We need a drone that sows rice in rows. Our contractors work flooded, puddled paddies where a tractor seeder bogs down. The spreading drones they use now throw the seed everywhere, so nobody can run a weeder through the crop afterwards. I want an electric multirotor that flies low over the mud and drops seed in seven rows, 250 mm apart to suit the weeders. We'd build about 20 a year.

It should carry 30 kg of seed and sow anything from 45 to 120 kg a hectare at 4 m/s, with no more than 250 mm between drops along a row. The rotor wash mustn't blow the seed out of line, and each pass should line up with the last one to within 5 cm. With its battery but no seed I'd like it under 70 kg, and it needs thrust of twice its take-off weight for gusts. One pack should give seven minutes of hover with a full load. The farms charge at 52 V, and packs get swapped at the field edge without tools.

One person fills it from the ground, so the filling height can't be over 1.25 m. It travels on a truck bed 2.2 m wide without being taken apart, and whatever moves for the road has to be proven locked before the rotors can start. Expect spray, dew, mud, the odd stone in the seed, and pilots who set it down hard with seed still aboard. Touching the mud while sowing shouldn't wreck it.

---

**What the numbers ask for**

At the limits of the brief the machine takes off at 70 + 30 = 100 kg, or 981 N. Gusts call for about 1,960 N of thrust. Each row must pass 4 m/s × 0.25 m × 12 g/m² = 12 g/s at the highest rate and 4.5 g/s at the lowest. For a hard landing with seed aboard I take 640 N at each of four supports under the seeder, about six and a half times its share of 40 kg.

**Seven hoppers in place of one tank**

One tank under the frame with seven hoses is the obvious layout. From the belly to the tube heads there is about 0.42 m of drop, and the outer rows lie 0.75 m out. That is a slope of 29°, flatter than rice will run, so it would need a blower and a splitter that shares evenly. I give each row its own hopper and meter, and gravity does the rest.

The hoppers stand in a line across the machine on two 40 mm beams. Each holds 4.3 kg. Its upright part has about 6.4 litres and its slope 3, and the seed needs about 7.4. The outer six stand half a pitch outside their rows, clear of the beam saddles at x = ±185 mm. Chute and meter step the seed back inward. The centre row passes through a well in the frame.

**Six rotors round a row of hoppers**

With 1,040 mm propellers, torque is about 0.058 N m per newton of thrust (D × 0.35 / 2π, the 0.35 being an assumed ratio of power to thrust coefficient). Four rotors would hover at 245 N and 14 N m each. Six need 164 N and 9.5 N m, which suits a motor rated at 11. Eight would add two arms, hinges and controllers for thrust that six give on paper.

Two pairs of rotors stand at the sides, at x = ±1,200 and y = ±700 mm, with one rotor fore and one aft. The hoppers reach above the discs, so they must stay between them. The outer lid hinges clear the blade circle by about 70 mm in plan, and the closest discs clear each other by about 180 mm.

**Motor and propeller**

Peak thrust is 330 N a rotor at 19.1 N m, against 23 N m peak. The motor is a bought stator and magnet ring on our own base, bell and shaft, in two 6001 bearings. Thrust passes through the shaft into a lip over the upper bearing.

Each blade pulls 0.14 kg × 0.225 m × (387 rad/s)² = 4.7 kN at 3,700 r/min. Folding blades would hang that on two pivots without lock or sensor, and only their own pull would straighten them. The propeller is therefore one piece of carbon, which four M4 screws clamp to the bell under a cap.

**Arms that fold, and prove it**

Arms that unplug would mean loose parts and open connectors in mud. These fold upward by 90° on an 8 mm pin. A ball-lock pin 52 mm below it carries the other half of the load: 330 N × 980 mm / 52 mm = 6.2 kN. In the fixed root, where 7.5 mm of each cheek bears on the pin, that is 52 MPa. An inductive sensor faces each lock pin. A pin pushed through an empty fork while its arm is still raised would read the same, so a second sensor looks through the root's web at the back of the knuckle, 0.35 mm away. It reaches about 0.8 mm on aluminium, and in an empty fork the pin is 8 mm off. The rotors won't start unless all six pins are in and all six knuckles are down.

Only the side arms are raised for the road. The fore and aft ones stay out, as their propellers would foul the covers or those of the side arms.

The arm is 50 × 1.2 mm tube. Where it leaves the knuckle it sees 330 N × 900 mm = 297 N m, or 135 MPa. 7075-T6 yields at about 500 and bears about 160 in fatigue. Carbon fibre would be lighter, but aluminium takes cross screws and drilled holes without bonded inserts, and the mass limit still allows it if the estimate holds.

**Metering**

A stepper turns a 60 mm wheel with two rings of twenty pockets, half a pocket apart. A turn gives 8.9 g, so the rates need 30 to 81 r/min, and the drive is set for up to 90. At the lowest rate a pocket drops every 0.2 m; one ring of pockets twice as wide would double that. A brush levels the pockets. A sprung baffle forms the chamber's floor and lets a stone out when the wheel is reversed. The motor's 0.3 N m overcomes 10 N of drag at the rim.

**Getting seed below the wash**

Spouts on the meters would release seed high in the downwash. Rigid tubes carry it to 0.71 m below the skids. They would hit the ground on landing, so the seven tubes form a comb on a 12 mm shaft that swings 85° aft. Stowed, its outlets are about 100 mm above the ground.

The 42 tubes weigh 0.95 kg with their middle 0.46 m below the shaft, which takes 4.3 N m. Couplers and rods bring this to an estimated 6, against 15 from a self-locking worm actuator. The rotor wash adds to the 6 and must still be worked out. The actuator's clutch slips if the tubes catch mud. Each spout ends 7 mm above a funnel, because full hoppers bend the ends of the beams down by about 4 mm.

**Frame and landing**

Two 2.5 mm plates, 76 mm apart, hold the arm roots. Struts lead from the beam saddles to the bottom plate beside the leg sockets, so that a hard landing doesn't bend the top plate. The beams then see about 183 N at each hopper and 175 MPa at the saddles. Each skid is one bent 25 mm tube.

**Making twenty a year**

That is too few for moulds. Plates, struts and foam are laser cut, and tubes are sawn, and drilled in jigs where they take screws. Hinges and mounts are milled, and motor parts and propeller caps turned, with pin and bearing bores cut in one set-up where they must line up. Most small fittings and the meters are sintered in nylon, which needs no supports. Hoppers, chutes and spouts are printed in ASA for the sun, standing so that their slopes carry themselves. The front cover is drawn over a raised tool, so its walls have 4° of draft.

**Power and wiring**

A 14-cell, 38 Ah pack slides in under the nose on to a fixed plug, and two plungers hold it. Two copper bars between the plates feed six controllers of 120 A. Leads cross each hinge between its pins through rounded liners, with slack for the fold. Covers sit on foam, and both circuit boards need a varnish that isn't in the parts list yet.

**Assembly and service**

Roots, bus and cradle go on the bottom plate, then the landing gear and the arms. The leads are plugged in before the top plate closes the frame. Beams, rows and comb follow, then electronics, covers, propellers and battery. A meter opens with four screws, the centre one once the pack is out.

**Check against the brief**

- Seven rows at 250 mm, 30 kg: met.
- 45 to 120 kg/ha at 4 m/s: met on paper at 30 to 81 r/min; pocket filling to be tested.
- Drops within 250 mm: 198 mm on paper at the lowest rate; scatter in the tubes to be tested.
- Rows undisturbed by wash: to be tested.
- Passes within 5 cm: to be tested; there are two RTK antennas 426 mm apart.
- Under 70 kg: my budget was 55 kg, but the pieces add up to an estimated 66, with the 15 kg pack that seven minutes call for. Not shown until it is weighed with the comb's release and spring, which the estimate leaves out.
- Twice take-off weight: 6 × 330 = 1,980 N against 981 N at the 100 kg limit. That is 1% to spare on paper, or 5% at the estimated 96 kg, with nothing left for steering. That needs more thrust or less mass; how much must be worked out before release, and the thrust tested on a stand.
- Seven minutes: not shown. At the estimated 96 kg it hovers on 12.9 kW, and 38 Ah × 51.8 V × 0.8 / 12.9 kW is 7.3 minutes with a fifth held back, less than 5% over on an estimated power, and 6.9 at the 100 kg limit. Hover power must be measured, and mass taken off if it is too high. A 28 Ah pack, 4 kg lighter, would give 5.7. At 45 kg/ha a full load takes 16 minutes to sow, so light rates need part loads or a pack change.
- 52 V, swapped without tools: met, with 51.8 V and hand-pulled plungers.
- Filling height: met, 1.11 m against 1.25 m.
- Truck bed: met, 1.93 m over the beam ends against 2.2 m. The propellers, tied along the raised side arms with straps not yet in the model, reach 2.25 m; their lower tips, at 2.25 − 1.04 = 1.21 m, stay above the hoppers. The fore and aft arms lie along the bed and with their propellers take up 2.9 m of it.
- Locked before start: met on paper. All six pins and all six knuckles are sensed, and with a knuckle down its pin can only go in through it. The propellers have no joint to lock.
- Hard landing: beams hold by calculation, at 175 MPa against at least 240 for 6061-T6. Legs, sockets and crossbars are still to be calculated, and the whole machine is to be tested.
- Mud and stones: to be tested. The comb yields aft only, so the machine must sow nose first.
- Spray and dew: not shown. Outside the covers, the parts list gives sealing only for the motor controllers and the arms' lock and seat sensors. It must for the rest too, such as meter motors, fold actuator, seed sensors and battery plug, and the machine needs a spray test.
- Landing with a failed actuator: missed. The tubes stay down, where they can tip the machine. Still to be worked out are a release that works without the actuator, and a spring that swings the comb aft against its 6 N m and the rotor wash on the rising tubes; actuator and clutch must be checked against that spring.

One more weak spot is the motor base. Its aluminium loses grip on the bearings when hot, so ribs on the mount stand 0.3 mm below the lower one to catch it. The 0.02 mm press fit is gone after some 60 K of warming; how hot the base gets must be settled before release.

The model that follows has neither the comb's release nor its spring, and no machine may be released without them.

design.py (build123d, millimetres) builds the pieces and their assembly, and ends with product, the parts list, where each made piece names the folder of its shop programs. Its other words: bodies: what moves as one, the first standing still; joins: how the copies of a body hold; joints: a tree, each at 0 in the pose drawn; stops: copies that meet at the end of a range; springs: their two ends; cables: drawn only; order: each copy with the way it comes from, and how far; show: about six seconds of the product at work; limbs: a latch, tab or flap that bends as part of its piece; carries: the load of its use; yearly: how many are made in a year; spec: the ratings, loads, sizes and flows of such a product; drives: what moves each axis; tools: tool points with their payload; balances: it walks, flies, swims or balances; tolerances: datums, sizes and fits that matter, by piece. Part 1 of 4:

FILE: design.py
"""Seven-row rice seeding hexacopter. The nose points to -y; z = 0 is at the outlets of the lowered seed tubes."""
import functools
import math
from collections import defaultdict

from build123d import *


ADD, CUT, KEEP = Mode.ADD, Mode.SUBTRACT, Mode.INTERSECT
X, Y, Z = Vector(1, 0, 0), Vector(0, 1, 0), Vector(0, 0, 1)
SIDES = (-1, 1)
PITCH = {3: 0.5, 4: 0.7, 5: 0.8, 6: 1.0, 8: 1.25, 20: 1.5}  # metric threads; M20 is fine
CLEAR = {3: 3.4, 4: 4.5, 5: 5.5, 6: 6.6, 2.9: 3.3, 3.5: 4.0, 4.2: 4.7}  # clearance holes
BOND, SLIP = 0.2, 0.3  # play of a bonded pin or ring, and of a tube, in a printed seat
LEAD_IN = 0.5  # chamfer of bores and spigots
EDGE_BREAK = 0.3  # chamfer of cut edges that a hand or a cable meets
PILOT = {2.9: 2.3, 3.5: 2.8, 4.2: 3.3}  # pilot holes of thread-forming screws


def sin(angle):
    return math.sin(math.radians(angle))


def cos(angle):
    return math.cos(math.radians(angle))


def tan(angle):
    return math.tan(math.radians(angle))


def polar(radius, angle):
    return radius * cos(angle), radius * sin(angle)


def fourfold(points):
    """Points of one quarter, mirrored into all four."""
    return [(a * x, b * y) for x, y in points for a in SIDES for b in SIDES]


# Centre frame
PLATE = 2.5
FLOOR_Z, FRAME_GAP = 1404, 76  # top of the bottom plate; room between the plates
BELLY_Z, ROOF_Z, DECK_Z = FLOOR_Z - PLATE, FLOOR_Z + FRAME_GAP, FLOOR_Z + FRAME_GAP + PLATE
PLATE_QUARTER = [(205, 55, 10), (282, 125, 10), (282, 226, 6), (313, 246, 4), (282, 313, 4), (230, 336, 10)]
PLATE_NOTCH = [(37, 336, 4), (37, 293, 3)]  # the fore and aft roots rise through the top plate
WELL = (-45, 125, -48, 82)  # the centre row passes through the frame here
WALL, FRAME_WALL = 1.6, 2.4
WAIST_POSTS, NOSE_POSTS = [(195, 58), (256, 118), (256, 212)], [(50, 322), (205, 322)]
FIELD_POSTS = [(x, y) for x in (-60, 118) for y in (-64, 97)] + fourfold([(112, 135)])  # keep the top plate from buckling
POSTS = fourfold(WAIST_POSTS + NOSE_POSTS) + FIELD_POSTS
POST_D, POST_THREAD, POST_EDGE = 8, 10, 0.3
HATCHES = [(-150, -62, -240, -160), (62, 150, -240, -160), (112, 145, 262, 308), (-150, -112, 280, 308),
           (-90, -42, 208, 280), (42, 90, 208, 280)]  # hand and cable openings of the top plate
LEG_GROMMETS, GROMMET_HOLE, GROMMET_BORE = {-1: (225, -190), 1: (120, 290)}, 20, 11  # the front one lies beside the pack's way
DRAINS, DRAIN_D = fourfold([(80, 310), (240, 140)]), 4
STRUT_T, STRUT_HEAD, STRUT_FOOT, STRUT_SCREWS = 8, (24, 12), (118, 162, 15), (130, 152)  # from each beam saddle down to a leg

# Arms. The hinge's frame has x along the arm and its origin between the two pins.
SIDE_HINGE, SIDE_ANGLE, SIDE_ARM = (312, 286), 25, 980
END_HINGE, END_RISE, END_ARM = 362, 46, 570
ARM_Z, DIHEDRAL, ARM_FOLD = FLOOR_Z + FRAME_GAP / 2, 2, 90
ARM_D, ARM_WALL = 50, 1.2
ARM_BORE = ARM_D + 0.1
PIN_D, PIN_Z, LUG_R = 8, 26, 12  # fold pin above the axis, lock pin below it
FORK, CHEEK, ROOT_WEB, LEAD_BORE = 50, 8, 6, 32
ROOT_W = FORK + 2 * CHEEK
PARK_X, EAR_GAP, STOP_PLAY = 2 * PIN_Z, 57, 0.15  # two ears take the lock pin again when the arm is raised
LOCK_PULL = ROOT_W + 12
SIDE_ROOT_BACK, END_ROOT_BACK = -76, -120
SIDE_ROOT_SCREWS = [(x, s * (FORK + CHEEK) / 2) for x in (-26, -68) for s in SIDES]
END_ROOT_SCREWS = [(x, s * (FORK + CHEEK) / 2) for x in (-80, -112) for s in SIDES]
SIDE_ROOT_DOWELS, END_ROOT_DOWELS = ([(x, s * (FORK + CHEEK) / 2) for s in SIDES] for x in (-47, -96))  # a pair takes 4.3 kN at each plate
ROOT_THREAD, DOWEL, DOWEL_SEAT = 10, (5, 12), 9
DOWEL_FIT, DOWEL_PLAY, DOWEL_ZONE = 0.02, 0.03, 0.02  # tight in the roots, free in the plates; position tolerance of a root's dowel holes
ROOT_SKIN, LINER_BORE, LINER_FLANGE = 1.5, 25, (35, 1.5)
SENSOR_SCREW, SENSOR_LEAD, SENSOR_THREAD, SENSOR_SIDE, SENSOR_BOSS, SENSOR_GAP = (-15, -PIN_Z), (-33, -PIN_Z), 9, 8, 5, 1  # reads the lock pin's tip
SEAT_SENSOR, SEAT_AT, SEAT_GAP = (6.5, 22), (18, -18), 0.2  # looks through the root's web at the knuckle's back, beside its pocket
SEAT_TAIL = -LUG_R - SEAT_GAP - SEAT_SENSOR[1]
TONGUE = FORK - 0.3
TONGUE_POCKET, TONGUE_FLOOR = (-15, 15, -34, 34, 5.5), 10  # the pins bear in the two cheeks beside it
SOCKET_D, SOCKET_FROM, SOCKET_FLOOR, SOCKET_TO, ARM_BOLT_X, BOLT_SEAT = 56, 14, 20, 80, 70, 10

# Motor pod. Its origin is where the motor's axis meets the arm's.
MOUNT_FROM, MOUNT_TO, TUBE_END = -50, 44, 35
MOUNT_R, MOUNT_TOP, MOUNT_FLANGE, MOUNT_W, MOUNT_BLEND = 29.5, 36, 5, 86, 7.5
MOUNT_LUG, MOUNT_LOW, SLIT = 9, -43, 2
MOUNT_CLAMPS, MOUNT_CLAMP_Z, MOUNT_KEYS, KEY_HOLE, KEY_SEAT = (-40, -15, 10), -37.5, (0, -40), 4.2, 8
MOUNT_RIB, MOUNT_RIM, MOUNT_WINDOW_DEPTH, MOUNT_WINDOW_CORNER = 14, 3, 8.5, 4.5  # a rib under each pair of motor screws, and windows between
BEARING_STOP_D, BEARING_STOP_GAP = 29, 0.3  # a spot face on the ribs, under the lower bearing's outer ring
MOUNT_GROOVE = (34, 8, 7)  # mean diameter, width and depth of the hollow behind the lamp
MOTOR_SCREW_X, MOTOR_SCREW_Y = 20, 35
MOTOR_SCREWS = fourfold([(MOTOR_SCREW_X, MOTOR_SCREW_Y)])
LAMP_THREAD = 20
ESC_FROM, ESC_TO, ESC_W, ESC_Z, ESC_H = -225, -84, 55, 31, 28
ESC_SCREWS = [(x, s * 22.5) for x in (ESC_FROM + 6, ESC_TO - 6) for s in SIDES]
ESC_CLAMPS, LEAD_X, LEAD_HOLE = (-170, -140), -195, 22  # the leads rise out of the arm under the controller

# Motor. z = 0 is the underside of its base
MOTOR_D, MOTOR_H = 122, 66
BEARING_6001 = (12, 28, 8, 17.1)  # bore, outside, width, inner ring; 2RS with clearance C3, as both rings are pressed
BASE_DISC, STATOR_Z, STATOR_H, STATOR_D, STATOR_BORE, AIR_GAP = 8, 19, 27, 112, 40, 0.5
TERMINAL_X, PHASE_LEAD, PHASE_STEP, PHASE_Z = -52, 5.5, 6, 11.5  # the three phases leave between base and magnet ring
BASE_LIP_Z, BASE_H, BASE_LIP_D, BASE_SHOULDER = 43, 46, 24, 43
RING_FROM, RING_TO, RING_BORE, BELL_Z, BELL_THREAD = 16, 52, 118, 48, 11
RELIEF_FROM, RELIEF_TO, RELIEF_DEPTH, RELIEF_CORNER = 20, 57, 7, 2  # room in the bell over the stack and the winding's ends
SLOTS, POLES = 36, 42
PROP_PILOT, PROP_CIRCLE = 14, 31  # usual propeller face: 4 x M4 on 31 round a 14 pilot
PROP_SCREWS = [polar(PROP_CIRCLE / 2, a) for a in range(45, 360, 90)]
SHAFT_HEAD, SHAFT_THREAD, SHAFT_WASHER = 4, 12, (16, 2)
BELL_PRESS, MOTOR_BOND = 0.04, 0.06  # interference of the shaft in the bell; play under stator and magnet ring
SHAFT_PRESS, BASE_PRESS, SHAFT_SHORT = 0.01, 0.02, 0.3  # bearing seats m5 and N7; the shaft ends short, so that its washer clamps the inner rings

# Propeller. z = 0 is the top of the bell.
BOSS_D, BOSS_H, BLADE_ROOT, HUB_CAP = 42, 12, 9, 4
BLADE_ROWS = [(59, 30, 7, 0, 0), (105, 58, 8, 13, 0), (180, 88, 7, 17, 2), (280, 78, 5.5, 12, 5),
              (400, 58, 4, 9, 9), (490, 40, 3, 7, 12), (520, 20, 2, 6, 13)]  # from the axis: station, chord, thickness, twist, rise

# Covers. z = 0 is the top of the frame.
SKIN, DRAFT, PLINTH = 2, 4, 20  # the forming tool runs on below the trim line
NOSE_Y, NOSE_X, NOSE_H, COVER_X, COVER_CORNER_Y, COVER_BACK = -333, 177, 72, 278, -232, -145
DECK_SLOPE, SHOULDER_Z, HORN_Z, HORN_X, HORN_Y = 20, 108, 173, (186, 245), (-205, -176)
SHELF_X, SHELF_Z, COVER_R = 87, 112, 5
COMPASS_Y, COMPASS_HOLE = -183, 8
ROOT_NOTCH = (ROOT_W + 8, END_RISE + 2)  # width and height, for the fore and aft arms
RIM_GAP, RIM_GASKET, RIM_GASKET_W, RIM_GASKET_OUT = 2, 3, 8, 2  # the rims squeeze their foam by a third
ARCH_SEAL, ARCH_SEAL_Y, ARCH_SQUEEZE = 10, 324, 2  # foam over the fore and aft roots
LOOM_SEAL, LOOM_SEAL_Y, LOOM_STEP, LOOM_ROWS, ROW_LEAD = 5, 177, 9, (26.5, 36.5), 4  # two layers of foam round the rows' cables in the hood's front
HOOD_X, HOOD_Y, HOOD_D, HOOD_H, HOOD_CORNER, HOOD_EDGE = 252, 256, 152, 228, 22, 8
ANTENNA_X, ANTENNA_FOOT = 213, 22
CLEAT_L, CLEAT_W, CLEAT_H, CLEAT_SCREW_Z, CLEAT_SCREWS, CLEAT_FEET = 44, 15, 22, 13, (-15, 15), (-6, 6)
CLEATS = [(COVER_X - SKIN, -187), (HOOD_X - WALL, HOOD_Y)]

# Landing gear
LEG_D, LEG_WALL, LEG_BEND = 25, 1.5, 50
LEG_X, LEG_Y, KNEE_Z, SPLAY, RAKE = 219, 250, 1325, 10, 15.5
FOOT_Z, FOOT_Y, ARCH_Z, ARCH_Y = 727, 170, 892, 85
CROSSBAR_Z, CROSSBAR_D, CROSSBAR_WALL, TEE_SEAT = (1227, 996), 20, 1.2, 26
LEG_SOCKET_D, LEG_SOCKET_H, LEG_FLANGE, LEG_BOLT_Z = 31, 42, (56, 6), 24
LEG_SCREWS = [polar(22.5, a) for a in range(0, 360, 90)]
CRUSH_HOLE, CRUSH_FLANGE, CRUSH_BORE, INSERT_AT = 8, (12, 1.5), 5.3, LEG_D / 2 + 0.6  # sleeves through the legs
TIES_Z, LEG_LEADS = (1265, 1160, 1055), 21  # cables run down inside the right legs
RADAR_X, CLIP_SCREW, CLIP_H = 140, 15, 25  # the radar is on the front crossbar, away from the folded comb

# Battery
BATTERY, BATTERY_Y, BATTERY_Z = (332, 200, 158), -161, 1238
BATTERY_BACK, BATTERY_TRAVEL = BATTERY_Y + BATTERY[1] / 2, 260
BATTERY_LOOP = (90, 60, 25, 6)  # its pull loop: width, drop, reach and thickness
CRADLE_T, CRADLE_R, CRADLE_X, CRADLE_FLANGE, CRADLE_L = 1.5, 2, 169.5, 195, 140  # 3.5 of room a side
CRADLE_Y = BATTERY_BACK - CRADLE_R - CRADLE_L / 2
CRADLE_SCREWS = fourfold([(184, 48)])
CRADLE_WINDOWS, CRADLE_CORNER = [(x - 40, x + 40, -42, 42) for x in (-102, 0, 102)], 10
CRADLE_FLARE, CRADLE_LIP, LIP_MARGIN = 30, 14, 35  # three lips lead the pack in, and a fourth stops it
PAD, PAD_Z = (80, 16, 5), 115  # foam that takes up the room
PLUNGER_Z, PLUNGER_D, PLUNGER_HOLE, PLUNGER_BITE, PLUNGER_PULL = 80, 6, 10, 6, 8
# The pack slides on to a fixed plug behind it, so that no lead crosses its way
PLUG_X, PLUG_Z, PLUG_BODY, PLUG_NOSE, PLUG_BACK, PLUG_FLANGE = -110, 1350, (56, 26), 14, 36, (4, 8)
PLUG_POLES, PLUG_CONTACT, PLUG_SCREWS = [(s * 15, 0) for s in SIDES], 12, [(s * 36, 0) for s in SIDES]
BRACKET_W, BRACKET_T, BRACKET_BACK, BRACKET_SCREWS = 100, 6, 54, [(s * 36, y) for s in SIDES for y in (24, 46)]
MAIN_GROMMETS = [(PLUG_X + x, 13) for x, _ in PLUG_POLES]
GROMMETS = MAIN_GROMMETS + list(LEG_GROMMETS.values())

# Seeder
ROW = 250
ROWS = range(-3, 4)
HOPPER_STEP = ROW / 2  # outer hoppers stand this far outside their tubes
BEAM_D, BEAM_WALL, BEAM_Y, BEAM_Z, BEAM_L = 40, 1.2, 110, 1558, 1920
SADDLE_X, SADDLE_T, SADDLE_W, SADDLE_SCREW, SADDLE_FOOT, SADDLE_EAR, SADDLE_GAP = 185, 12, 67, 28.5, 17, 9, 1
SADDLE_WINDOW, SADDLE_THREAD = (-11, 11, -68, -28, 6), 12
CLAMP_X, CLAMP_W, CLAMP_D, CLAMP_TAB, CLAMP_SCREW_Z = 38, 44, 46, 4, -30
CLAMP_SCREWS = [(-14, 31), (14, 31), (0, 51)]
HANGERS, HANGER_W, LOOM = [s * k * ROW for k in (1, 2, 3) for s in SIDES], 12, (36, 53, -56, -32)  # carry the rows' cables
# Hopper: z = 0 is the beams' axis.
HOPPER_X, HOPPER_Y, HOPPER_CORNER, RIB = 76, 135, 8, 2
HOPPER_NECK, HOPPER_LOW, HOPPER_THROAT, HOPPER_KNEE, HOPPER_TOP, PAD_Y = 45, -25, -13, 102, 267, 112
LID_FROM, LID_TOP, LID_PLAY, LID_OPEN = 252, 272, 0.7, 110
LID_HINGE, LID_LUG, LID_BRACKET, LID_LUG_R, LID_PAD = (146, 254), (56, 70), (48, 76), 5.5, 2.4  # a hinge at each rear corner
LATCH_W, LATCH_ROOT, LATCH_Z, LATCH_BEND = 30, 264, 241, 7
GASKET = 5  # squeezed by the rim to 3.4
# Meter: its origin is on the wheel's axis
METER_X, METER_Z, METER_TOP, METER_LOW, INLET_X = 44, 1348, 55, -86, 31
METER_HALF, METER_WALL, METER_PAD = 22, 2, 5
METER_ROOM = [(-68, -76), (-21, -76), (60, -12), (60, 50), (-40, 50), (-68, 22)]
METER_SCREWS = [(-66.5, -60), (-44, 44), (58.5, 22), (27, -44)]
WHEEL_D, WHEEL_HALF, WHEEL_WALL = 60, METER_HALF - 0.5, 2
POCKETS, POCKET_W, POCKET_DEPTH, POCKET_RIB, POCKET_LAND = 20, 12, 4.5, 1.6, 6  # a pocket holds 0.22 g, or eight grains
NEMA_FRAME, NEMA_L, NEMA_PILOT, NEMA_SHAFT, NEMA_SHAFT_L, NEMA_THREAD = 42, 38, 22, 5, 24, 4.5  # NEMA 17
NEMA_SCREWS = fourfold([(15.5, 15.5)])
BEARING_625 = (5, 16, 5, 8.5)
BRUSH_Z, BRUSH_BACK, BRISTLES, SMALL_PIN = 44, 5, 3, (3, 50)
BAFFLE_AT, BAFFLE_HORN, BAFFLE_SWING, BAFFLE_BACK = (35, -15), 32, 12, 38
SPRING_Z, SPRING_D, SPRING_WIRE, SPRING_FREE, SPRING_COILS = 3, 8, 0.6, 28, 8
SPRING_L = METER_ROOM[2][0] - BAFFLE_BACK
CHUTE_EAR, CHUTE_FLANGE, THROAT_D = 34, 5, 30
COLLAR_EAR, SENSOR_H, SPOUT_FLANGE = 28, 12, 5
SPOUT_Z = METER_Z + METER_LOW - SENSOR_H
# Comb of seed tubes
TUBE_D, TUBE_WALL, TUBE_STEP, TUBE_LENGTHS, TUBE_LEDGE = 22, 0.8, 160, 6, 2
TUBE_L = TUBE_STEP - TUBE_LEDGE
TUBE_TOP = TUBE_LENGTHS * TUBE_STEP - TUBE_LEDGE
FUNNEL_D, FUNNEL_H, FUNNEL_GAP = 36, 12, 7  # the spout pours into it freely: full hoppers move the outer ones 4 mm down and 4 mm in
MOUTH_Z = TUBE_TOP + FUNNEL_H + FUNNEL_GAP
FOLD_Y, FOLD_Z, FOLD, SHAFT_D, SHAFT_WALL, SHAFT_L, SHAFT_PIN = 26, 936, 85, 12, 2, 1646, 4
HEAD_GAP, HEAD_W, HEAD_PIN_X = 15, 41, 14  # the knuckle of each row on the fold shaft
HEAD_LOW, HEAD_CLAMP, HEAD_LUG, CROSS_HOLE = -46, (17.5, -39), 10, 3  # the head's clamp lies behind its tube
ROD_D, ROD_WALL, ROD_Y, ROD_LEVEL, ROD_END, JOINER_X, JOINER_L = 8, 1, 19, 2, 790, 140, 56
EYE_W, EYE_BACK, EYE_SCREW, JOINER_SCREW, JOINER_FLAT = 35, 7, 14, 13, 12.6  # cross screws from behind
FOLD_BEAM, BLOCK_W, BLOCK_BOLTS, BUSH_D = (-45, 925), 28, (-24, 24), 16
ACTUATOR_X, ACTUATOR_L, ACTUATOR_FACE, ACTUATOR_PIN = 112, 120, -28, 68
ACTUATOR_SCREWS, ACTUATOR_FLOAT = fourfold([(30, 20)]), 3  # its slots let it settle on the shaft

BUS_Y, BUS_L, BUS_W, BUS_T, BUS_POLE = -200, 292, 20, 2, 14  # the plus bar lies that far behind the middle, the minus bar before it
CARRIER, CARRIER_H, BUS_COVER = (300, 58), 10, 2
SOCKETS_X, SOCKET_BODY, SOCKET_H, SOCKET_CUP = (-134, -117, -100, 100, 117, 134), 13, 20, 6  # single-pole sockets with 7 mm contacts
FUSES_X, FUSE = (-84, -68, 68), (12, 40, 18)  # for the left power module, the converter and the right power module
FEED_X, FEED_BOLT, FEED_HEAD, FEED_TURNS, LUG_T, MAIN_LEAD = 15, 8, (13, 5.3), (135, 180), 3, 11  # each main lead's lug is bolted to its bar
MAIN_MEET, MAIN_LANES = (-57, -157), (1450, 1462)  # the plus lead lies over the minus lead, so that their fields cancel at the compass
FEEDS = [(s * FEED_X, s * BUS_POLE) for s in SIDES]
BUS_SCREWS, CARRIER_SCREWS = ([(s * x, 0) for s in SIDES for x in xs] for xs in ((45, 140), (30, 105)))
PILOT_AT, PILOT_DECK, DAMPERS, DAMPER_H = (0, -198), (116, 72, 1.5), fourfold([(52, 29)]), 12
PMU_AT, RADIO_AT, CONVERTER_AT, RTK_AT = (200, -195), (120, -272), (-170, 232), (175, 222)
PILOT_BOX, MODULE = (86, 54, 22), (70, 45, 20)
BOARD_T, BOARD_CORNER, PILLAR_D, PILLAR_H = 1.6, 3, 4.2, 12
SEEDER_BOARD, SEEDER_BOARD_AT = (204, 98), (0, 243)
SEEDER_BOARD_HOLES = fourfold([(97, 44)]) + [(0, -44), (0, 44)]
ROW_PLUG_STEP, MOTOR_PLUG_Y, SENSOR_PLUG_Y = 24, -34, -22
SEEDER_PLUGS = {"supply": (-80, 40), "fold": (70, 40), "bus": (42, 40)}
HUB_BOARD, HUB_BOARD_AT = (116, 50), (-108, -272)
HUB_BOARD_HOLES = fourfold([(53, 20)])
HUB_PLUGS = {**{f"lock {arm}": (15 * k - 37.5, 18) for k, arm in enumerate((6, 5, 4, 3, 2, 1))},
             "supply": (-49, -5), "seeder": (-31, -7), "RTK": (-15, -7), "camera": (-1, -7), "radar": (13, -7), "pilot": (36, -7)}


def leg_point(z, fore=1):
    """The axis of the right leg at height z."""
    return Vector(LEG_X + (KNEE_Z - z) * tan(SPLAY), fore * (LEG_Y + (KNEE_Z - z) * tan(RAKE)), z)


LEG_WAY = (leg_point(FOOT_Z) - leg_point(KNEE_Z)).normalized()
TEE_LEAN = math.degrees(math.asin(LEG_WAY.X))
LEG_ACROSS = (X - LEG_WAY * LEG_WAY.X).normalized()  # square to the leg, in the plane of leg and crossbar
ARCH_X = leg_point(ARCH_Z).X
LEG_HALF = [Vector(LEG_X, LEG_Y, BELLY_Z), leg_point(KNEE_Z), leg_point(FOOT_Z),
            Vector(leg_point(FOOT_Z).X, FOOT_Y, FOOT_Z), Vector(ARCH_X, ARCH_Y, ARCH_Z)]
LEG_PATH = LEG_HALF + [Vector(p.X, -p.Y, p.Z) for p in reversed(LEG_HALF)]

# The six arms, going round from the nose: hinge, heading, length, hand of the propeller, heading of its blades
ARMS = [((0, -END_HINGE), -90, END_ARM, 1, -8),
        ((SIDE_HINGE[0], -SIDE_HINGE[1]), -SIDE_ANGLE, SIDE_ARM, -1, -32),
        (SIDE_HINGE, SIDE_ANGLE, SIDE_ARM, 1, 32),
        ((0, END_HINGE), 90, END_ARM, -1, 0),
        ((-SIDE_HINGE[0], SIDE_HINGE[1]), 180 - SIDE_ANGLE, SIDE_ARM, 1, -45),
        ((-SIDE_HINGE[0], -SIDE_HINGE[1]), 180 + SIDE_ANGLE, SIDE_ARM, -1, 8)]
ROOTS = [Pos(*at, ARM_Z + END_RISE * (length == END_ARM)) * Rot(0, 0, heading) for at, heading, length, *_ in ARMS]
ROOT_SCREWS = [tuple((root * Pos(*p)).position)[:2] for root, arm in zip(ROOTS, ARMS)
               for p in (END_ROOT_SCREWS if arm[2] == END_ARM else SIDE_ROOT_SCREWS)]
ROOT_DOWELS = [tuple((root * Pos(*p)).position)[:2] for root, arm in zip(ROOTS, ARMS)
               for p in (END_ROOT_DOWELS if arm[2] == END_ARM else SIDE_ROOT_DOWELS)]
CLEAT_PLACES = [Pos(s * x, y, DECK_Z) * Rot(0, 0, 90 - 90 * s) for x, y in CLEATS for s in SIDES]
CLEAT_FOOT_SCREWS = [tuple((place * Pos(-CLEAT_W / 2, y)).position)[:2] for place in CLEAT_PLACES for y in CLEAT_FEET]
SADDLES = fourfold([(SADDLE_X, BEAM_Y)])
SADDLE_FOOT_SCREWS = [(x, y + s * SADDLE_FOOT) for x, y in SADDLES for s in SIDES]
STRUT_FOOT_SCREWS = fourfold([(SADDLE_X, BEAM_Y + u) for u in STRUT_SCREWS])


def shifted(points, by):
    return [(x + by[0], y + by[1]) for x, y in points]


PILLARS = shifted(SEEDER_BOARD_HOLES, SEEDER_BOARD_AT) + shifted(HUB_BOARD_HOLES, HUB_BOARD_AT)
LEG_SOCKET_SCREWS = [p for at in fourfold([(LEG_X, LEG_Y)]) for p in shifted(LEG_SCREWS, at)]


# ---------------------------------------------------------------- sketches and features
def outline(corners):
    """A polygon; a corner is (u, v) or (u, v, radius)."""
    with BuildSketch() as sketch:
        Polygon(*[c[:2] for c in corners], align=None)
        for c in corners:
            if len(c) > 2 and c[2]:
                fillet(sketch.vertices().sort_by_distance((*c[:2], 0))[0], c[2])
    return sketch.sketch


def mirrored(half):
    return half + [(-u, *rest) for u, *rest in reversed(half)]


def rectangle(u0, u1, v0, v1, radius=0):
    return outline([(u0, v0, radius), (u1, v0, radius), (u1, v1, radius), (u0, v1, radius)])


def octagon(u, v, corner):
    """A centred rectangle of half sizes u and v with cut corners."""
    half = [(u, corner - v), (u, v - corner), (u - corner, v)]
    return outline(half + [(corner - u, v)] + [(-a, -b) for a, b in half] + [(u - corner, -v)])


def section_plane(axis, at):
    return {"X": Plane.YZ.offset(at), "Y": Plane.XZ.offset(-at), "Z": Plane.XY.offset(at)}[axis]


def prism(sketch, axis, start, end, mode=ADD):
    """Extrudes a sketch along an axis: its (u, v) are (y, z) for X, (x, z) for Y and (x, y) for Z."""
    extrude(section_plane(axis, start) * sketch, end - start, dir={"X": X, "Y": Y, "Z": Z}[axis], mode=mode)


def block(x0, x1, y0, y1, z0, z1, radius=0, mode=ADD):
    prism(rectangle(x0, x1, y0, y1, radius), "Z", z0, z1, mode)


def rounds(d, points, axis, start, end, mode=ADD):
    """Cylinders along an axis."""
    with BuildSketch() as sketch:
        with Locations(*points):
            Circle(d / 2)
    prism(sketch.sketch, axis, start, end, mode)


def holes(d, points, axis, start, end):
    rounds(d, points, axis, start, end, CUT)


def teardrop(d, at, half):
    """A hole along x in a piece that is printed upside down: its underside is a cut-off point."""
    holes(d, [at], "X", -half, half)
    prism(Pos(*at) * outline(mirrored([polar(d / 2, -45), (d / 2 * tan(22.5), -d / 2)])), "X", -half, half, CUT)


def peg(d, at, way, length, mode=ADD):
    """A cylinder in any direction."""
    with Locations(Plane(at, z_dir=way)):
        Cylinder(d / 2, length, align=(Align.CENTER, Align.CENTER, Align.MIN), mode=mode)


def turned(profile, place=Plane.XY, mode=ADD):
    """Revolves (radius, z) corners about the z axis of a plane."""
    section = Plane(place.origin, x_dir=place.x_dir, z_dir=-place.y_dir) * outline(profile)
    revolve(section, Axis(place.origin, place.z_dir), mode=mode)


def lead_in(d, points, way):
    """Chamfers the mouths of bores that run from points along way."""
    for at in points:
        turned([(0, 0), (d / 2 + LEAD_IN, 0), (d / 2, LEAD_IN), (0, LEAD_IN)], Plane(at, z_dir=way), CUT)


def tap_drill(thread):
    return round(thread - PITCH[thread], 1)


def drilled_depth(thread, depth):
    return depth + 3 * PITCH[thread]


def tapped(thread, points, way, depth):
    """Blind tapped holes, with the drill's run-on and its 140 degree point."""
    r, end = tap_drill(thread) / 2, drilled_depth(thread, depth)
    for at in points:
        turned([(0, 0), (thread / 2, 0), (thread / 2, depth), (r, depth), (r, end), (0, end + r * tan(20))], Plane(at, z_dir=way), CUT)


def reamed(d, points, way, depth):
    """Blind dowel holes: the drill runs on for 1 beyond the reamer."""
    r = round(d - 0.2, 1) / 2
    for at in points:
        turned([(0, 0), (d / 2, 0), (d / 2, depth), (r, depth), (r, depth + 1), (0, depth + 1 + r * tan(20))], Plane(at, z_dir=way), CUT)


def tube(d, wall, axis, start, end):
    rounds(d, [(0, 0)], axis, start, end)
    holes(d - 2 * wall, [(0, 0)], axis, start, end)


def trim(point, normal, inset=0):
    """Takes away all that lies beyond a plane, moved inward by inset."""
    way = Vector(normal).normalized()
    split(bisect_by=Plane(Vector(point) - way * inset, z_dir=way), keep=Keep.BOTTOM)


def ruled(sections, mode=ADD):
    """A straight-sided loft through (z, sketch) sections."""
    loft([(Plane.XY.offset(z) * sketch).face() for z, sketch in sections], ruled=True, mode=mode)


# ---------------------------------------------------------------- covers
def cover_walls(inset):
    """The drafted block from which deck and horns are cut."""
    lean = tan(DRAFT)
    with BuildPart() as part:
        block(-300, 300, -360, -120, -PLINTH, HORN_Z + 20)
        trim((0, NOSE_Y, 0), (0, -1, lean), inset)
        trim((0, COVER_BACK, 0), (0, 1, lean), inset)
        for s in SIDES:
            trim((s * COVER_X, 0, 0), (s, 0, lean), inset)
            trim((s * NOSE_X, NOSE_Y, 0), (s * (COVER_CORNER_Y - NOSE_Y), NOSE_X - COVER_X, lean * math.hypot(COVER_CORNER_Y - NOSE_Y, NOSE_X - COVER_X)), inset)
    return part.part


def cover_horn(side, inset):
    foot = NOSE_H + (HORN_Y[0] - NOSE_Y) * tan(DECK_SLOPE)
    with BuildPart() as part:
        add(cover_walls(inset))
        trim((0, 0, HORN_Z), Z, inset)
        trim((side * HORN_X[0], 0, HORN_Z), (-side, 0, tan(15)), inset)
        trim((0, HORN_Y[1], HORN_Z), (0, foot - HORN_Z, HORN_Y[1] - HORN_Y[0]), inset)
        trim((0, 0, NOSE_H), -Z)
        trim((0, HORN_Y[0] - 10, 0), -Y)
    return part.part


@functools.cache
def cover_room():
    """The room inside the front cover: a sloping deck with a shelf at its back, between two horns."""
    inset = SKIN
    with BuildPart() as shelf:
        block(-120, 120, -300, -100, SHELF_Z - inset, HORN_Z)
        for s in SIDES:
            trim((s * SHELF_X, 0, SHELF_Z), (s, 0, -tan(20)), -inset)
    with BuildPart() as part:
        add(cover_walls(inset))
        trim((0, NOSE_Y, NOSE_H), (0, -tan(DECK_SLOPE), 1), inset)
        add([cover_horn(s, inset) for s in SIDES])
        shoulder = COVER_X - SHOULDER_Z * tan(DRAFT)
        for s in SIDES:
            trim((s * HORN_X[1], 0, HORN_Z), (s * (HORN_Z - SHOULDER_Z - 14), 0, shoulder - HORN_X[1]), inset)
        add(shelf.part, mode=CUT)
        fillet(part.edges().filter_by(lambda e: e.center().Z > -PLINTH), COVER_R)
    return part.part


def root_arch(more=0):
    """The way of the fore and aft arms through cover and hood."""
    half, high = ROOT_NOTCH[0] / 2 + more, ROOT_NOTCH[1] + more
    return outline(mirrored([(half + (high + PLINTH) * tan(DRAFT), -PLINTH), (half, high, COVER_R + more)]))


def make_front_cover():
    with BuildPart() as part:
        add(cover_room())
        offset(amount=SKIN)
        prism(root_arch(SKIN), "Y", NOSE_Y, NOSE_Y + 12)
        trim((0, 0, RIM_GAP), -Z)
        add(cover_room(), mode=CUT)
        prism(root_arch(), "Y", NOSE_Y - 5, NOSE_Y + 12, CUT)
        holes(COMPASS_HOLE, [(0, COMPASS_Y)], "Z", SHELF_Z - 5, SHELF_Z + 5)  # compass lead
        for at, way in cover_screws(*CLEATS[0], SKIN):
            peg(CLEAR[4], at + way, -way, 5, CUT)
    return part.part


def cover_screws(x, y, wall):
    """Where the screws of a pair of cleats enter a cover, and the way their heads face."""
    return [(Vector(s * (x - CLEAT_SCREW_Z * tan(DRAFT)), y + v, CLEAT_SCREW_Z) + (way := Vector(s * cos(DRAFT), 0, sin(DRAFT))) * wall, way)
            for s in SIDES for v in CLEAT_SCREWS]


def hood_sections(inset):
    def at(z, more=0):
        less = z * tan(DRAFT) + inset + more
        return octagon(HOOD_X - less, HOOD_D / 2 - less, HOOD_CORNER - 0.6 * less)
    edge = HOOD_H - HOOD_EDGE - 0.4 * inset
    return [(0, at(0)), (edge, at(edge)), (HOOD_H - inset, at(edge, HOOD_H - inset - edge))]


def make_hood_half():
    """Two of these, bonded at their flanges, are the rear hood; its seam lies behind the centre hopper"""
    with BuildPart() as flange:
        ruled(hood_sections(WALL / 2))
        trim((3, 0, 0), X)
        ruled(hood_sections(7), CUT)
    with BuildPart() as part:
        ruled(hood_sections(0))
        ruled(hood_sections(WALL), CUT)
        add(flange.part)
        trim((0, 0, 0), -X)
        trim((0, 0, RIM_GAP), -Z)
        prism(root_arch(), "Y", -HOOD_D, HOOD_D, CUT)  # for the aft root, and in front for the loom seal
        holes(10.5, [(ANTENNA_X, 0)], "Z", HOOD_H - 5, HOOD_H + 1)
        for at, way in cover_screws(CLEATS[1][0], 0, WALL * cos(DRAFT))[2:]:
            peg(CLEAR[4], at + way, -way, 5, CUT)
    return part.part


ARCH_SEAL_HALF = ROOT_NOTCH[0] / 2 + ARCH_SQUEEZE + (ROOT_NOTCH[1] + ARCH_SQUEEZE) * tan(DRAFT)


def rim_gasket(rim, gaps):
    """A strip of foam under a rim, less the gaps that it leaves for seals, cleats and screws"""
    with BuildSketch() as sketch:
        add(offset(rim, RIM_GASKET_OUT, mode=Mode.PRIVATE))
        add(offset(rim, RIM_GASKET_OUT - RIM_GASKET_W, mode=Mode.PRIVATE), mode=CUT)
        for gap in gaps:
            add(gap, mode=CUT)
    with BuildPart() as part:
        prism(sketch.sketch, "Z", 0, RIM_GASKET)
    return part.part


def cleat_foot(x, y):
    return rectangle(*sorted((x, x - math.copysign(CLEAT_W, x))), y - CLEAT_L / 2 - SLIP, y + CLEAT_L / 2 + SLIP)


def make_cover_gasket():
    rim = outline(mirrored([(NOSE_X, NOSE_Y), (COVER_X, COVER_CORNER_Y), (COVER_X, COVER_BACK)]))
    return rim_gasket(rim, [rectangle(-ARCH_SEAL_HALF, ARCH_SEAL_HALF, NOSE_Y - 10, NOSE_Y + 10), *(cleat_foot(s * CLEATS[0][0], CLEATS[0][1]) for s in SIDES)])


def make_hood_gasket():
    x, y = WAIST_POSTS[2]
    heads = [rectangle(x - 4, x + 4, s * (HOOD_Y - y) - 4, s * (HOOD_Y - y) + 4, 3) for s in SIDES]
    return rim_gasket(octagon(HOOD_X, HOOD_D / 2, HOOD_CORNER), [rectangle(-2 * HOOD_X, ARCH_SEAL_HALF, -HOOD_D, HOOD_D), cleat_foot(CLEATS[1][0], 0), *heads])


def make_arch_seal():
    """Foam between a fore or aft root and the arch over it"""
    with BuildPart() as part:
        prism(root_arch(ARCH_SQUEEZE), "Z", 0, ARCH_SEAL)
        trim((0, 0, 0), -Y)
        block(-ROOT_W / 2, ROOT_W / 2, 0, END_RISE - PLATE, 0, ARCH_SEAL, mode=CUT)
    return part.part


def make_loom_seal():
    """Fills the hood's front arch; each cable is pushed into its hole through a knife slit"""
    with BuildPart() as part:
        prism(root_arch(ARCH_SQUEEZE), "Z", 0, LOOM_SEAL)
        trim((0, 0, 0), -Y)
        holes(ROW_LEAD, [(row * LOOM_STEP, z) for row in ROWS for z in LOOM_ROWS], "Z", 0, LOOM_SEAL)
    return part.part


def make_antenna_foot():
    with BuildPart() as part:
        turned([(5.25, 0), (20, 0), (19, ANTENNA_FOOT - 6), (15, ANTENNA_FOOT), (5.25, ANTENNA_FOOT)])
    return part.part


def make_cleat():
    """Takes the side screws of cover or hood; x = 0 is the foot of the wall's inside"""
    with BuildPart() as part:
        prism(outline([(0, 0), (-CLEAT_H * tan(DRAFT), CLEAT_H, 1), (-CLEAT_W, CLEAT_H, 1), (-CLEAT_W, 0)]), "Y", -CLEAT_L / 2, CLEAT_L / 2)
        holes(PILOT[3.5], [(-CLEAT_W / 2, y) for y in CLEAT_FEET], "Z", 0, 14)
        for at, way in cover_screws(0, 0, 0)[2:]:
            peg(5, at + way, -way, 10.5, CUT)
    return part.part


# ---------------------------------------------------------------- centre frame
DOWEL_HOLES = (DOWEL[0] + DOWEL_PLAY, ROOT_DOWELS)
BOTTOM_HOLES = [(CLEAR[4], ROOT_SCREWS + POSTS + STRUT_FOOT_SCREWS + LEG_SOCKET_SCREWS + shifted(CRADLE_SCREWS, (0, CRADLE_Y)) + shifted(BRACKET_SCREWS, (PLUG_X, BATTERY_BACK))),
                (CLEAR[3.5], shifted(CARRIER_SCREWS, (0, BUS_Y))), (GROMMET_HOLE, GROMMETS), (DRAIN_D, DRAINS), DOWEL_HOLES]
TOP_HOLES = [(CLEAR[4], ROOT_SCREWS + POSTS + SADDLE_FOOT_SCREWS), (CLEAR[3.5], CLEAT_FOOT_SCREWS),
             (CLEAR[3], shifted(DAMPERS, PILOT_AT)), (PILLAR_D, PILLARS), DOWEL_HOLES]


def plate_outline(notch=(), hatches=()):
    """The outline of both plates, with their openings"""
    quarter = [*PLATE_QUARTER, *notch]
    half = [(x, -y, r) for x, y, r in reversed(quarter)] + quarter
    with BuildSketch() as sketch:
        add(outline(half + [(-x, -y, r) for x, y, r in half]))
        for opening in (WELL, *hatches):
            add(rectangle(*opening, 8), mode=CUT)
    return sketch.sketch


def frame_plate(plan, drilled):
    with BuildPart() as part:
        prism(plan, "Z", 0, PLATE)
        chamfer(part.faces().filter_by(Axis.Z).edges(), EDGE_BREAK)
        for d, points in drilled:
            holes(d, points, "Z", 0, PLATE)
    return part.part


def make_bottom_plate():
    return frame_plate(plate_outline(), BOTTOM_HOLES)


def make_top_plate():
    return frame_plate(plate_outline(PLATE_NOTCH, HATCHES), TOP_HOLES)


def strut_profile():
    """From under a saddle's middle, out and down along the line of its load."""
    (half, head), (toe, heel, foot) = STRUT_HEAD, STRUT_FOOT
    return outline([(-half, FRAME_GAP), (-half, FRAME_GAP - head, 2), (half, FRAME_GAP - head, 4), (toe, 0), (heel, 0),
                    (heel, foot, 2), (toe + 4, foot, 8), (half + 6, FRAME_GAP)])


def make_strut():
    """Takes a quarter of the seeder past the top plate to a leg: 640 N in a firm landing, at 70 MPa"""
    with BuildPart() as part:
        prism(strut_profile(), "Z", -STRUT_T / 2, STRUT_T / 2)
        holes(CLEAR[4], [(s * SADDLE_FOOT, 0) for s in SIDES], "Y", FRAME_GAP - STRUT_HEAD[1], FRAME_GAP)
        tapped(4, [(u, 0, 0) for u in STRUT_SCREWS], Y, POST_THREAD)
    return part.part


def make_post():
    """Spacer between the plates"""
    with BuildPart() as part:
        r = POST_D / 2
        turned([(0, 0), (r - POST_EDGE, 0), (r, POST_EDGE), (r, FRAME_GAP - POST_EDGE), (r - POST_EDGE, FRAME_GAP), (0, FRAME_GAP)])
        tapped(4, [(0, 0, 0)], Z, POST_THREAD)
        tapped(4, [(0, 0, FRAME_GAP)], -Z, POST_THREAD)
    return part.part


def frame_wall(run, posts):
    """A wall that its eyes hold on the posts; turned over, it serves the other side."""
    with BuildSketch() as plan:
        for a, b in zip(run, run[1:]):
            way = Vector(b) - Vector(a)
            with Locations((Vector(a) + Vector(b)) / 2):
                SlotCenterToCenter(way.length, FRAME_WALL, rotation=math.degrees(math.atan2(way.Y, way.X)))
        with Locations(*posts):
            Circle(POST_D / 2 + 2)
            Circle(POST_D / 2 + 0.2, mode=CUT)
    with BuildPart() as part:
        prism(plan.sketch, "Z", -FRAME_GAP / 2, FRAME_GAP / 2)
    return part.part


def make_waist_wall():
    return frame_wall([(WAIST_POSTS[0][0], 1.4), *WAIST_POSTS, (WAIST_POSTS[2][0], 222)], WAIST_POSTS)


def make_nose_wall():
    return frame_wall([(ROOT_W / 2 + 1.6, NOSE_POSTS[0][1]), *NOSE_POSTS, (228, 285)], NOSE_POSTS)


def make_well_wall():
    """Keeps rain and seed out of the frame round the centre row"""
    x0, x1, y0, y1 = WELL
    with BuildPart() as part:
        block(x0 - WALL, x1 + WALL, y0 - WALL, y1 + WALL, 0, FRAME_GAP, 8 + WALL)
        block(x0 - 6, x1 + 6, y0 - 6, y1 + 6, 0, WALL, 14)
        block(*WELL, 0, FRAME_GAP, 8, CUT)
    return part.part


# ---------------------------------------------------------------- arms
LUG_Z = FRAME_GAP / 2
END_ROOT_CREST, END_ROOT_STEP, END_ROOT_HEEL, END_ROOT_CORNER = -45, -64, -72, 7.5
SHIELD_BACK = 4  # the shield's wall round the liner
ROOT_PINS, EAR_TIP = [(0, -PIN_Z), (0, PIN_Z), (PARK_X, PIN_Z)], PARK_X + LUG_R


def arm_root(profile, window, skin, back, screws, dowels, rise):
    with BuildPart() as part:
        ear = [(LUG_R, PIN_Z - LUG_R, 8), (EAR_TIP, PIN_Z - LUG_R, LUG_R - 1), (EAR_TIP, LUG_Z, LUG_R - 1)]
        prism(outline([(LUG_R, -LUG_Z, LUG_R), *ear, *profile]), "Y", -ROOT_W / 2, ROOT_W / 2)
        block(LUG_R, EAR_TIP, -EAR_GAP / 2, EAR_GAP / 2, -100, 100, mode=CUT)
        block(-LUG_R, LUG_R, -FORK / 2, FORK / 2, -100, 100, mode=CUT)
        block(back - 10, -LUG_R - ROOT_WEB, -FORK / 2, FORK / 2, -100, 100, END_ROOT_CORNER if rise else 0, CUT)
        holes(LEAD_BORE, [(0, 0)], "X", -LUG_R - ROOT_WEB, -LUG_R)
        holes(SEAT_SENSOR[0] + BOND, [SEAT_AT], "X", -LUG_R - ROOT_WEB - END_ROOT_CORNER, -LUG_R)
        holes(PIN_D, ROOT_PINS, "Y", -ROOT_W / 2, ROOT_W / 2)
        holes(SENSOR_BOSS, [SENSOR_LEAD], "Y", -ROOT_W / 2, 0)
        for s in SIDES:
            prism(window, "Y", *sorted((s * (FORK / 2 + skin), s * ROOT_W / 2)), CUT)
            lead_in(PIN_D, [(x, s * ROOT_W / 2, z) for x, z in ROOT_PINS], Y * -s)
            tapped(4, [(x, y, s * LUG_Z - rise) for x, y in screws], Z * -s, ROOT_THREAD)
            reamed(DOWEL[0] - DOWEL_FIT, [(x, y, s * LUG_Z - rise) for x, y in dowels], Z * -s, DOWEL_SEAT)
            tapped(3, [(SENSOR_SCREW[0], s * ROOT_W / 2, SENSOR_SCREW[1])], Y * -s, SENSOR_THREAD)  # for the sensor, and for the pin's lanyard
    return part.part


SIDE_ROOT_PROFILE = [(SIDE_ROOT_BACK, LUG_Z), (SIDE_ROOT_BACK, -LUG_Z)]
END_ROOT_PROFILE = [(END_ROOT_CREST, LUG_Z, 6), (END_ROOT_STEP, LUG_Z - END_RISE, 8), (END_ROOT_BACK, LUG_Z - END_RISE),
                    (END_ROOT_BACK, -LUG_Z - END_RISE), (END_ROOT_HEEL, -LUG_Z - END_RISE, 6), (-LUG_R - ROOT_WEB - 10, -LUG_Z, 8)]
SIDE_ROOT_WINDOW, END_ROOT_WINDOW = (-64, -28, -21, 21, 8), (-110, -68, -66, -26, 8)


def make_side_root():
    """The fixed fork of a side arm; its web stops the arm both open and raised"""
    return arm_root(SIDE_ROOT_PROFILE, rectangle(*SIDE_ROOT_WINDOW), ROOT_SKIN, SIDE_ROOT_BACK, SIDE_ROOT_SCREWS, SIDE_ROOT_DOWELS, 0)


def make_end_root():
    """The same fork, cranked upward, for the fore and aft arms."""
    return arm_root(END_ROOT_PROFILE, rectangle(*END_ROOT_WINDOW), 0, END_ROOT_BACK, END_ROOT_SCREWS, END_ROOT_DOWELS, END_RISE)

def make_root_shield():
    """Shuts a fore or aft root above and below its web, and carries the nose wall across under it"""
    web, wall, floor = -LUG_R - ROOT_WEB, NOSE_POSTS[0][1] - END_HINGE, -LUG_Z - END_RISE
    back, chin, slope = web - SHIELD_BACK, web - 10, END_RISE / (web - 10 - END_ROOT_HEEL)
    knee = -LUG_Z - (chin - wall) * slope
    with BuildPart() as part:
        prism(outline([(web, LUG_Z), (wall - WALL, LUG_Z), (wall - WALL, LUG_Z - WALL), (back, LUG_Z - WALL, 3), (back, WALL - LUG_Z, 3), (chin - 1, WALL - LUG_Z),
                       (wall - WALL, knee + 1), (wall - WALL, floor), (wall, floor), (wall, knee), (chin, -LUG_Z), (web, -LUG_Z)]), "Y", -FORK / 2, FORK / 2)
        block(END_ROOT_BACK, web - BOND / 2, (BOND - FORK) / 2, (FORK - BOND) / 2, floor, LUG_Z, END_ROOT_CORNER, KEEP)
        prism(outline([(wall, floor), (wall, knee - SLIP), (wall - WALL, knee - SLIP - WALL * slope), (wall - WALL, floor)]), "Y", -ROOT_W / 2, ROOT_W / 2)
        holes(LINER_FLANGE[0] + SLIP, [(0, 0)], "X", chin, web)
        holes(SEAT_SENSOR[0] + SLIP, [SEAT_AT], "X", chin, web)
    return part.part


def liner(length):
    """A bush with rounded mouths, which keeps the leads off the edges of a bore in the hinge"""
    bore, seat, (flange, thick) = LINER_BORE / 2, (LEAD_BORE - BOND) / 2, LINER_FLANGE
    with BuildPart() as part:
        turned([(bore, -thick, 2.5), (flange / 2, -thick), (flange / 2, 0), (seat, 0), (seat, length), (bore, length, 2.5)])
    return part.part


def make_root_liner():
    return liner(ROOT_WEB)


def make_knuckle_liner():
    return liner(SOCKET_FLOOR + LUG_R - 1)


def dihedral(x, z):
    """A point of the root's frame in the frame of its arm."""
    return x * cos(DIHEDRAL) + z * sin(DIHEDRAL), z * cos(DIHEDRAL) - x * sin(DIHEDRAL)


KNUCKLE_PINS = [dihedral(0, s * PIN_Z) for s in SIDES]
TONGUE_PROFILE = [(*dihedral(STOP_PLAY - LUG_R, -LUG_Z), 4), (SOCKET_FROM, dihedral(SOCKET_FROM, -LUG_Z)[1]),
                  (SOCKET_FROM, dihedral(SOCKET_FROM, LUG_Z - STOP_PLAY)[1]), (*dihedral(STOP_PLAY - LUG_R, LUG_Z - STOP_PLAY), LUG_R + 1)]
BOLT_FLAT = SOCKET_D / 2 - 0.6


def make_knuckle():
    with BuildPart() as part:
        prism(outline(TONGUE_PROFILE), "Y", -TONGUE / 2, TONGUE / 2)
        r, bore = SOCKET_D / 2, ARM_BORE / 2
        turned([(0, SOCKET_FROM), (r, SOCKET_FROM), (r, SOCKET_TO - LEAD_IN), (r - LEAD_IN, SOCKET_TO), (bore + LEAD_IN, SOCKET_TO),
                (bore, SOCKET_TO - LEAD_IN), (bore, SOCKET_FLOOR), (0, SOCKET_FLOOR)], Plane.YZ)
        holes(LEAD_BORE, [(0, 0)], "X", -LUG_R - 2, SOCKET_FLOOR)
        prism(rectangle(*TONGUE_POCKET), "X", -LUG_R - 2, TONGUE_FLOOR, CUT)
        holes(PIN_D, KNUCKLE_PINS, "Y", -TONGUE / 2, TONGUE / 2)
        holes(CLEAR[5], [(ARM_BOLT_X, 0)], "Y", -r, r)
        for s in SIDES:
            lead_in(PIN_D, [(x, s * TONGUE / 2, z) for x, z in KNUCKLE_PINS], Y * -s)
            peg(BOLT_SEAT, (ARM_BOLT_X, s * BOLT_FLAT, 0), Y * s, 2, CUT)
    return part.part


def arm_tube(length):
    with BuildPart() as part:
        tube(ARM_D, ARM_WALL, "X", SOCKET_FLOOR, length + TUBE_END)
        holes(CLEAR[5], [(ARM_BOLT_X, 0)], "Y", -ARM_D, ARM_D)
        holes(KEY_HOLE, [(length + x, 0) for x in MOUNT_KEYS], "Y", -ARM_D, ARM_D)
        holes(LEAD_HOLE, [(length + LEAD_X, 0)], "Z", 0, ARM_D)
    return part.part


def make_side_arm():
    return arm_tube(SIDE_ARM)


def make_end_arm():
    return arm_tube(END_ARM)


def mount_profile():
    """Ring, motor flange and clamp lug, blended with the cutter's radius."""
    reach, under = MOUNT_R + MOUNT_BLEND, MOUNT_TOP - MOUNT_FLANGE
    upper = Vector(math.sqrt(reach ** 2 - (under - MOUNT_BLEND) ** 2), under - MOUNT_BLEND)
    lower = Vector(MOUNT_LUG + MOUNT_BLEND, -math.sqrt(reach ** 2 - (MOUNT_LUG + MOUNT_BLEND) ** 2))
    with BuildSketch() as sketch:
        with BuildLine():
            Polyline((0, MOUNT_TOP), (MOUNT_W / 2, MOUNT_TOP), (MOUNT_W / 2, under), (upper.X, under))
            RadiusArc((upper.X, under), upper * (MOUNT_R / reach), -MOUNT_BLEND)
            RadiusArc(upper * (MOUNT_R / reach), lower * (MOUNT_R / reach), MOUNT_R)
            RadiusArc(lower * (MOUNT_R / reach), (MOUNT_LUG, lower.Y), -MOUNT_BLEND)
            Polyline((MOUNT_LUG, lower.Y), (MOUNT_LUG, MOUNT_LOW), (0, MOUNT_LOW))
            mirror(about=Plane.YZ)
        make_face()
    return sketch.sketch


KEY_FLAT = MOUNT_R - 0.4
RIB_IN = BASE_LIP_D / 2  # the ribs hold the bearings from below as the base's lip does from above
RIB_OUT = RIB_IN + MOUNT_RIB
# The windows let cooling air up to the motor; the middle one also clears the shaft's end screw.
MOUNT_WINDOWS = [(*span, MOUNT_RIM - MOUNT_W / 2, MOUNT_W / 2 - MOUNT_RIM, MOUNT_WINDOW_CORNER)
                 for span in ((MOUNT_FROM + MOUNT_RIM, -RIB_OUT), (-RIB_IN, RIB_IN), (RIB_OUT, MOUNT_TO - MOUNT_RIM))]


def make_motor_mount():
    with BuildPart() as part:
        prism(mount_profile(), "X", MOUNT_FROM, MOUNT_TO)
        bore = ARM_BORE / 2
        turned([(0, MOUNT_FROM), (bore + LEAD_IN, MOUNT_FROM), (bore, MOUNT_FROM + LEAD_IN), (bore, TUBE_END), (0, TUBE_END)], Plane.YZ, CUT)
        holes(LAMP_THREAD, [(0, 0)], "X", TUBE_END, MOUNT_TO)
        block(MOUNT_FROM, MOUNT_TO, -SLIT / 2, SLIT / 2, MOUNT_LOW, 1 - bore, mode=CUT)
        holes(CLEAR[4], [(x, MOUNT_CLAMP_Z) for x in MOUNT_CLAMPS], "Y", -MOUNT_LUG, 0)
        holes(4, [(x, MOUNT_CLAMP_Z) for x in MOUNT_CLAMPS], "Y", 0, MOUNT_LUG)
        holes(4, [(x, 0) for x in MOUNT_KEYS], "Y", -MOUNT_R, MOUNT_R)
        for s in SIDES:
            for x in MOUNT_KEYS:
                peg(KEY_SEAT, (x, s * KEY_FLAT, 0), Y * s, 2, CUT)
        holes(CLEAR[4], MOTOR_SCREWS, "Z", MOUNT_TOP - MOUNT_FLANGE, MOUNT_TOP)
        for window in MOUNT_WINDOWS:
            prism(rectangle(*window), "Z", MOUNT_TOP - MOUNT_WINDOW_DEPTH, MOUNT_TOP, CUT)
        holes(BEARING_STOP_D, [(0, 0)], "Z", MOUNT_TOP - BEARING_STOP_GAP, MOUNT_TOP)
        mean, wide, deep = MOUNT_GROOVE
        with BuildPart(mode=CUT):
            tube(mean + wide, wide, "X", MOUNT_TO - deep, MOUNT_TO)
    return part.part


SLEEVE_LUG, SLEEVE_SCREW_Z = 11, -34


def make_controller_saddle():
    """A slit sleeve that carries the motor controller behind the motor."""
    r = ESC_W / 2
    with BuildPart() as part:
        rounds(ESC_W - 1, [(0, 0)], "X", ESC_FROM, MOUNT_FROM - 1)
        block(ESC_FROM, ESC_TO, -r, r, 0, ESC_Z, 3)
        block(ESC_FROM + 12, ESC_TO - 12, 1.5 - r, r - 1.5, 0, ESC_Z, 3, CUT)
        rounds(ESC_W - 1, [(0, 0)], "X", ESC_FROM, ESC_TO)
        prism(rectangle(ESC_CLAMPS[0] - 10, ESC_CLAMPS[1] + 10, SLEEVE_SCREW_Z - 7, -20, 5), "Y", -SLEEVE_LUG, SLEEVE_LUG)
        holes(ARM_D + SLIP, [(0, 0)], "X", ESC_FROM, MOUNT_FROM)
        lead_in(ARM_D + SLIP, [(ESC_FROM, 0, 0)], X)
        block(ESC_FROM, MOUNT_FROM, -SLIT / 2, SLIT / 2, -50, 0, mode=CUT)
        holes(LEAD_HOLE - 2, [(LEAD_X, 0)], "Z", 0, ESC_Z)  # keeps the leads off the edge of the arm's hole
        holes(PILOT[2.9], ESC_SCREWS, "Z", ESC_Z - 12, ESC_Z)
        holes(CLEAR[4.2], [(x, SLEEVE_SCREW_Z) for x in ESC_CLAMPS], "Y", -SLEEVE_LUG, 0)
        holes(PILOT[4.2], [(x, SLEEVE_SCREW_Z) for x in ESC_CLAMPS], "Y", 0, SLEEVE_LUG)
    return part.part


# ---------------------------------------------------------------- motors and propellers
def vent(inner, outer, middle, span, spoke, radius):
    """The window between two spokes."""
    with BuildSketch() as sketch:
        Circle(outer)
        Circle(inner, mode=CUT)
        for s in SIDES:
            with Locations(Rot(0, 0, middle + s * span / 2) * Pos(0, s * (100 - spoke / 2))):
                Rectangle(400, 200, mode=CUT)
        fillet(sketch.vertices(), radius)
    return sketch.sketch


STATOR_SEAT, RING_SEAT = (STATOR_BORE - MOTOR_BOND) / 2, (RING_BORE - MOTOR_BOND) / 2
OUTER_SEAT, INNER_SEAT = (BEARING_6001[1] - BASE_PRESS) / 2, (BEARING_6001[0] + SHAFT_PRESS) / 2
BASE_PROFILE = [(OUTER_SEAT + 0.5, 0), (48, 0), (57, BASE_DISC - 1), (57, BASE_DISC), (BASE_SHOULDER / 2, BASE_DISC), (BASE_SHOULDER / 2, STATOR_Z),
                (STATOR_SEAT, STATOR_Z), (STATOR_SEAT, BASE_H - 1), (STATOR_SEAT - 1, BASE_H), (BASE_LIP_D / 2, BASE_H),
                (BASE_LIP_D / 2, BASE_LIP_Z), (OUTER_SEAT, BASE_LIP_Z), (OUTER_SEAT, 0.5)]
BELL_PROFILE = [(BEARING_6001[0] / 2, BASE_LIP_Z), (8, BASE_LIP_Z), (8, BELL_Z), (RING_SEAT - 0.5, BELL_Z), (RING_SEAT, BELL_Z + 0.5),
                (RING_SEAT, RING_TO), (MOTOR_D / 2, RING_TO), (MOTOR_D / 2, 57), (MOTOR_D / 2 - 2, 59), (24, MOTOR_H), (BEARING_6001[0] / 2, MOTOR_H)]
BELL_BORE, BELL_VENTS = BEARING_6001[0], range(0, 360, 60)


def base_vents():
    return [vent(23, 52, middle, span, 11, 4.5) for middle, span in ((0, 120), (90, 60), (180, 120), (270, 60))]


def bell_vents():
    return [vent(25, 55, middle, 60, 7, 4.5) for middle in BELL_VENTS]


def make_motor_base():
    with BuildPart() as part:
        turned(BASE_PROFILE)
        for window in base_vents():
            prism(window, "Z", 0, BASE_DISC, CUT)
        holes(4, MOTOR_SCREWS, "Z", 0, BASE_DISC)
    return part.part


def make_motor_bell():
    with BuildPart() as part:
        turned(BELL_PROFILE)
        roof = BELL_Z + RELIEF_DEPTH
        turned([(RELIEF_FROM, BELL_Z), (RELIEF_TO, BELL_Z), (RELIEF_TO, roof, RELIEF_CORNER), (RELIEF_FROM, roof, RELIEF_CORNER)], mode=CUT)
        for window in bell_vents():
            prism(window, "Z", BELL_Z, MOTOR_H, CUT)
        tapped(4, [(*p, MOTOR_H) for p in PROP_SCREWS], -Z, BELL_THREAD)
    return part.part


SHAFT_PROFILE = [(0, SHAFT_SHORT), (INNER_SEAT - LEAD_IN, SHAFT_SHORT), (INNER_SEAT, SHAFT_SHORT + LEAD_IN), (INNER_SEAT, BASE_LIP_Z + 1),
                 (6 + BELL_PRESS / 2, BASE_LIP_Z + 2), (6 + BELL_PRESS / 2, MOTOR_H),
                 (PROP_PILOT / 2 - 0.02, MOTOR_H), (PROP_PILOT / 2 - 0.02, MOTOR_H + SHAFT_HEAD - 0.5), (PROP_PILOT / 2 - 0.52, MOTOR_H + SHAFT_HEAD), (0, MOTOR_H + SHAFT_HEAD)]


def make_motor_shaft():
    with BuildPart() as part:
        turned(SHAFT_PROFILE)
        tapped(5, [(0, 0, SHAFT_SHORT)], Z, SHAFT_THREAD)
    return part.part


SPACER_L, OUTER_SPACER, INNER_SPACER = BASE_LIP_Z - 2 * BEARING_6001[2], (27.8, 24), (16, 12.2)  # outside and bore; a pair is faced to one length


def spacer(outside, bore):
    with BuildPart() as part:
        tube(outside, (outside - bore) / 2, "Z", 0, SPACER_L)
    return part.part


def make_bearing_spacer():
    return spacer(*OUTER_SPACER)


def make_inner_spacer():
    return spacer(*INNER_SPACER)


def make_shaft_washer():
    with BuildPart() as part:
        tube(SHAFT_WASHER[0], (SHAFT_WASHER[0] - CLEAR[5]) / 2, "Z", 0, SHAFT_WASHER[1])
    return part.part
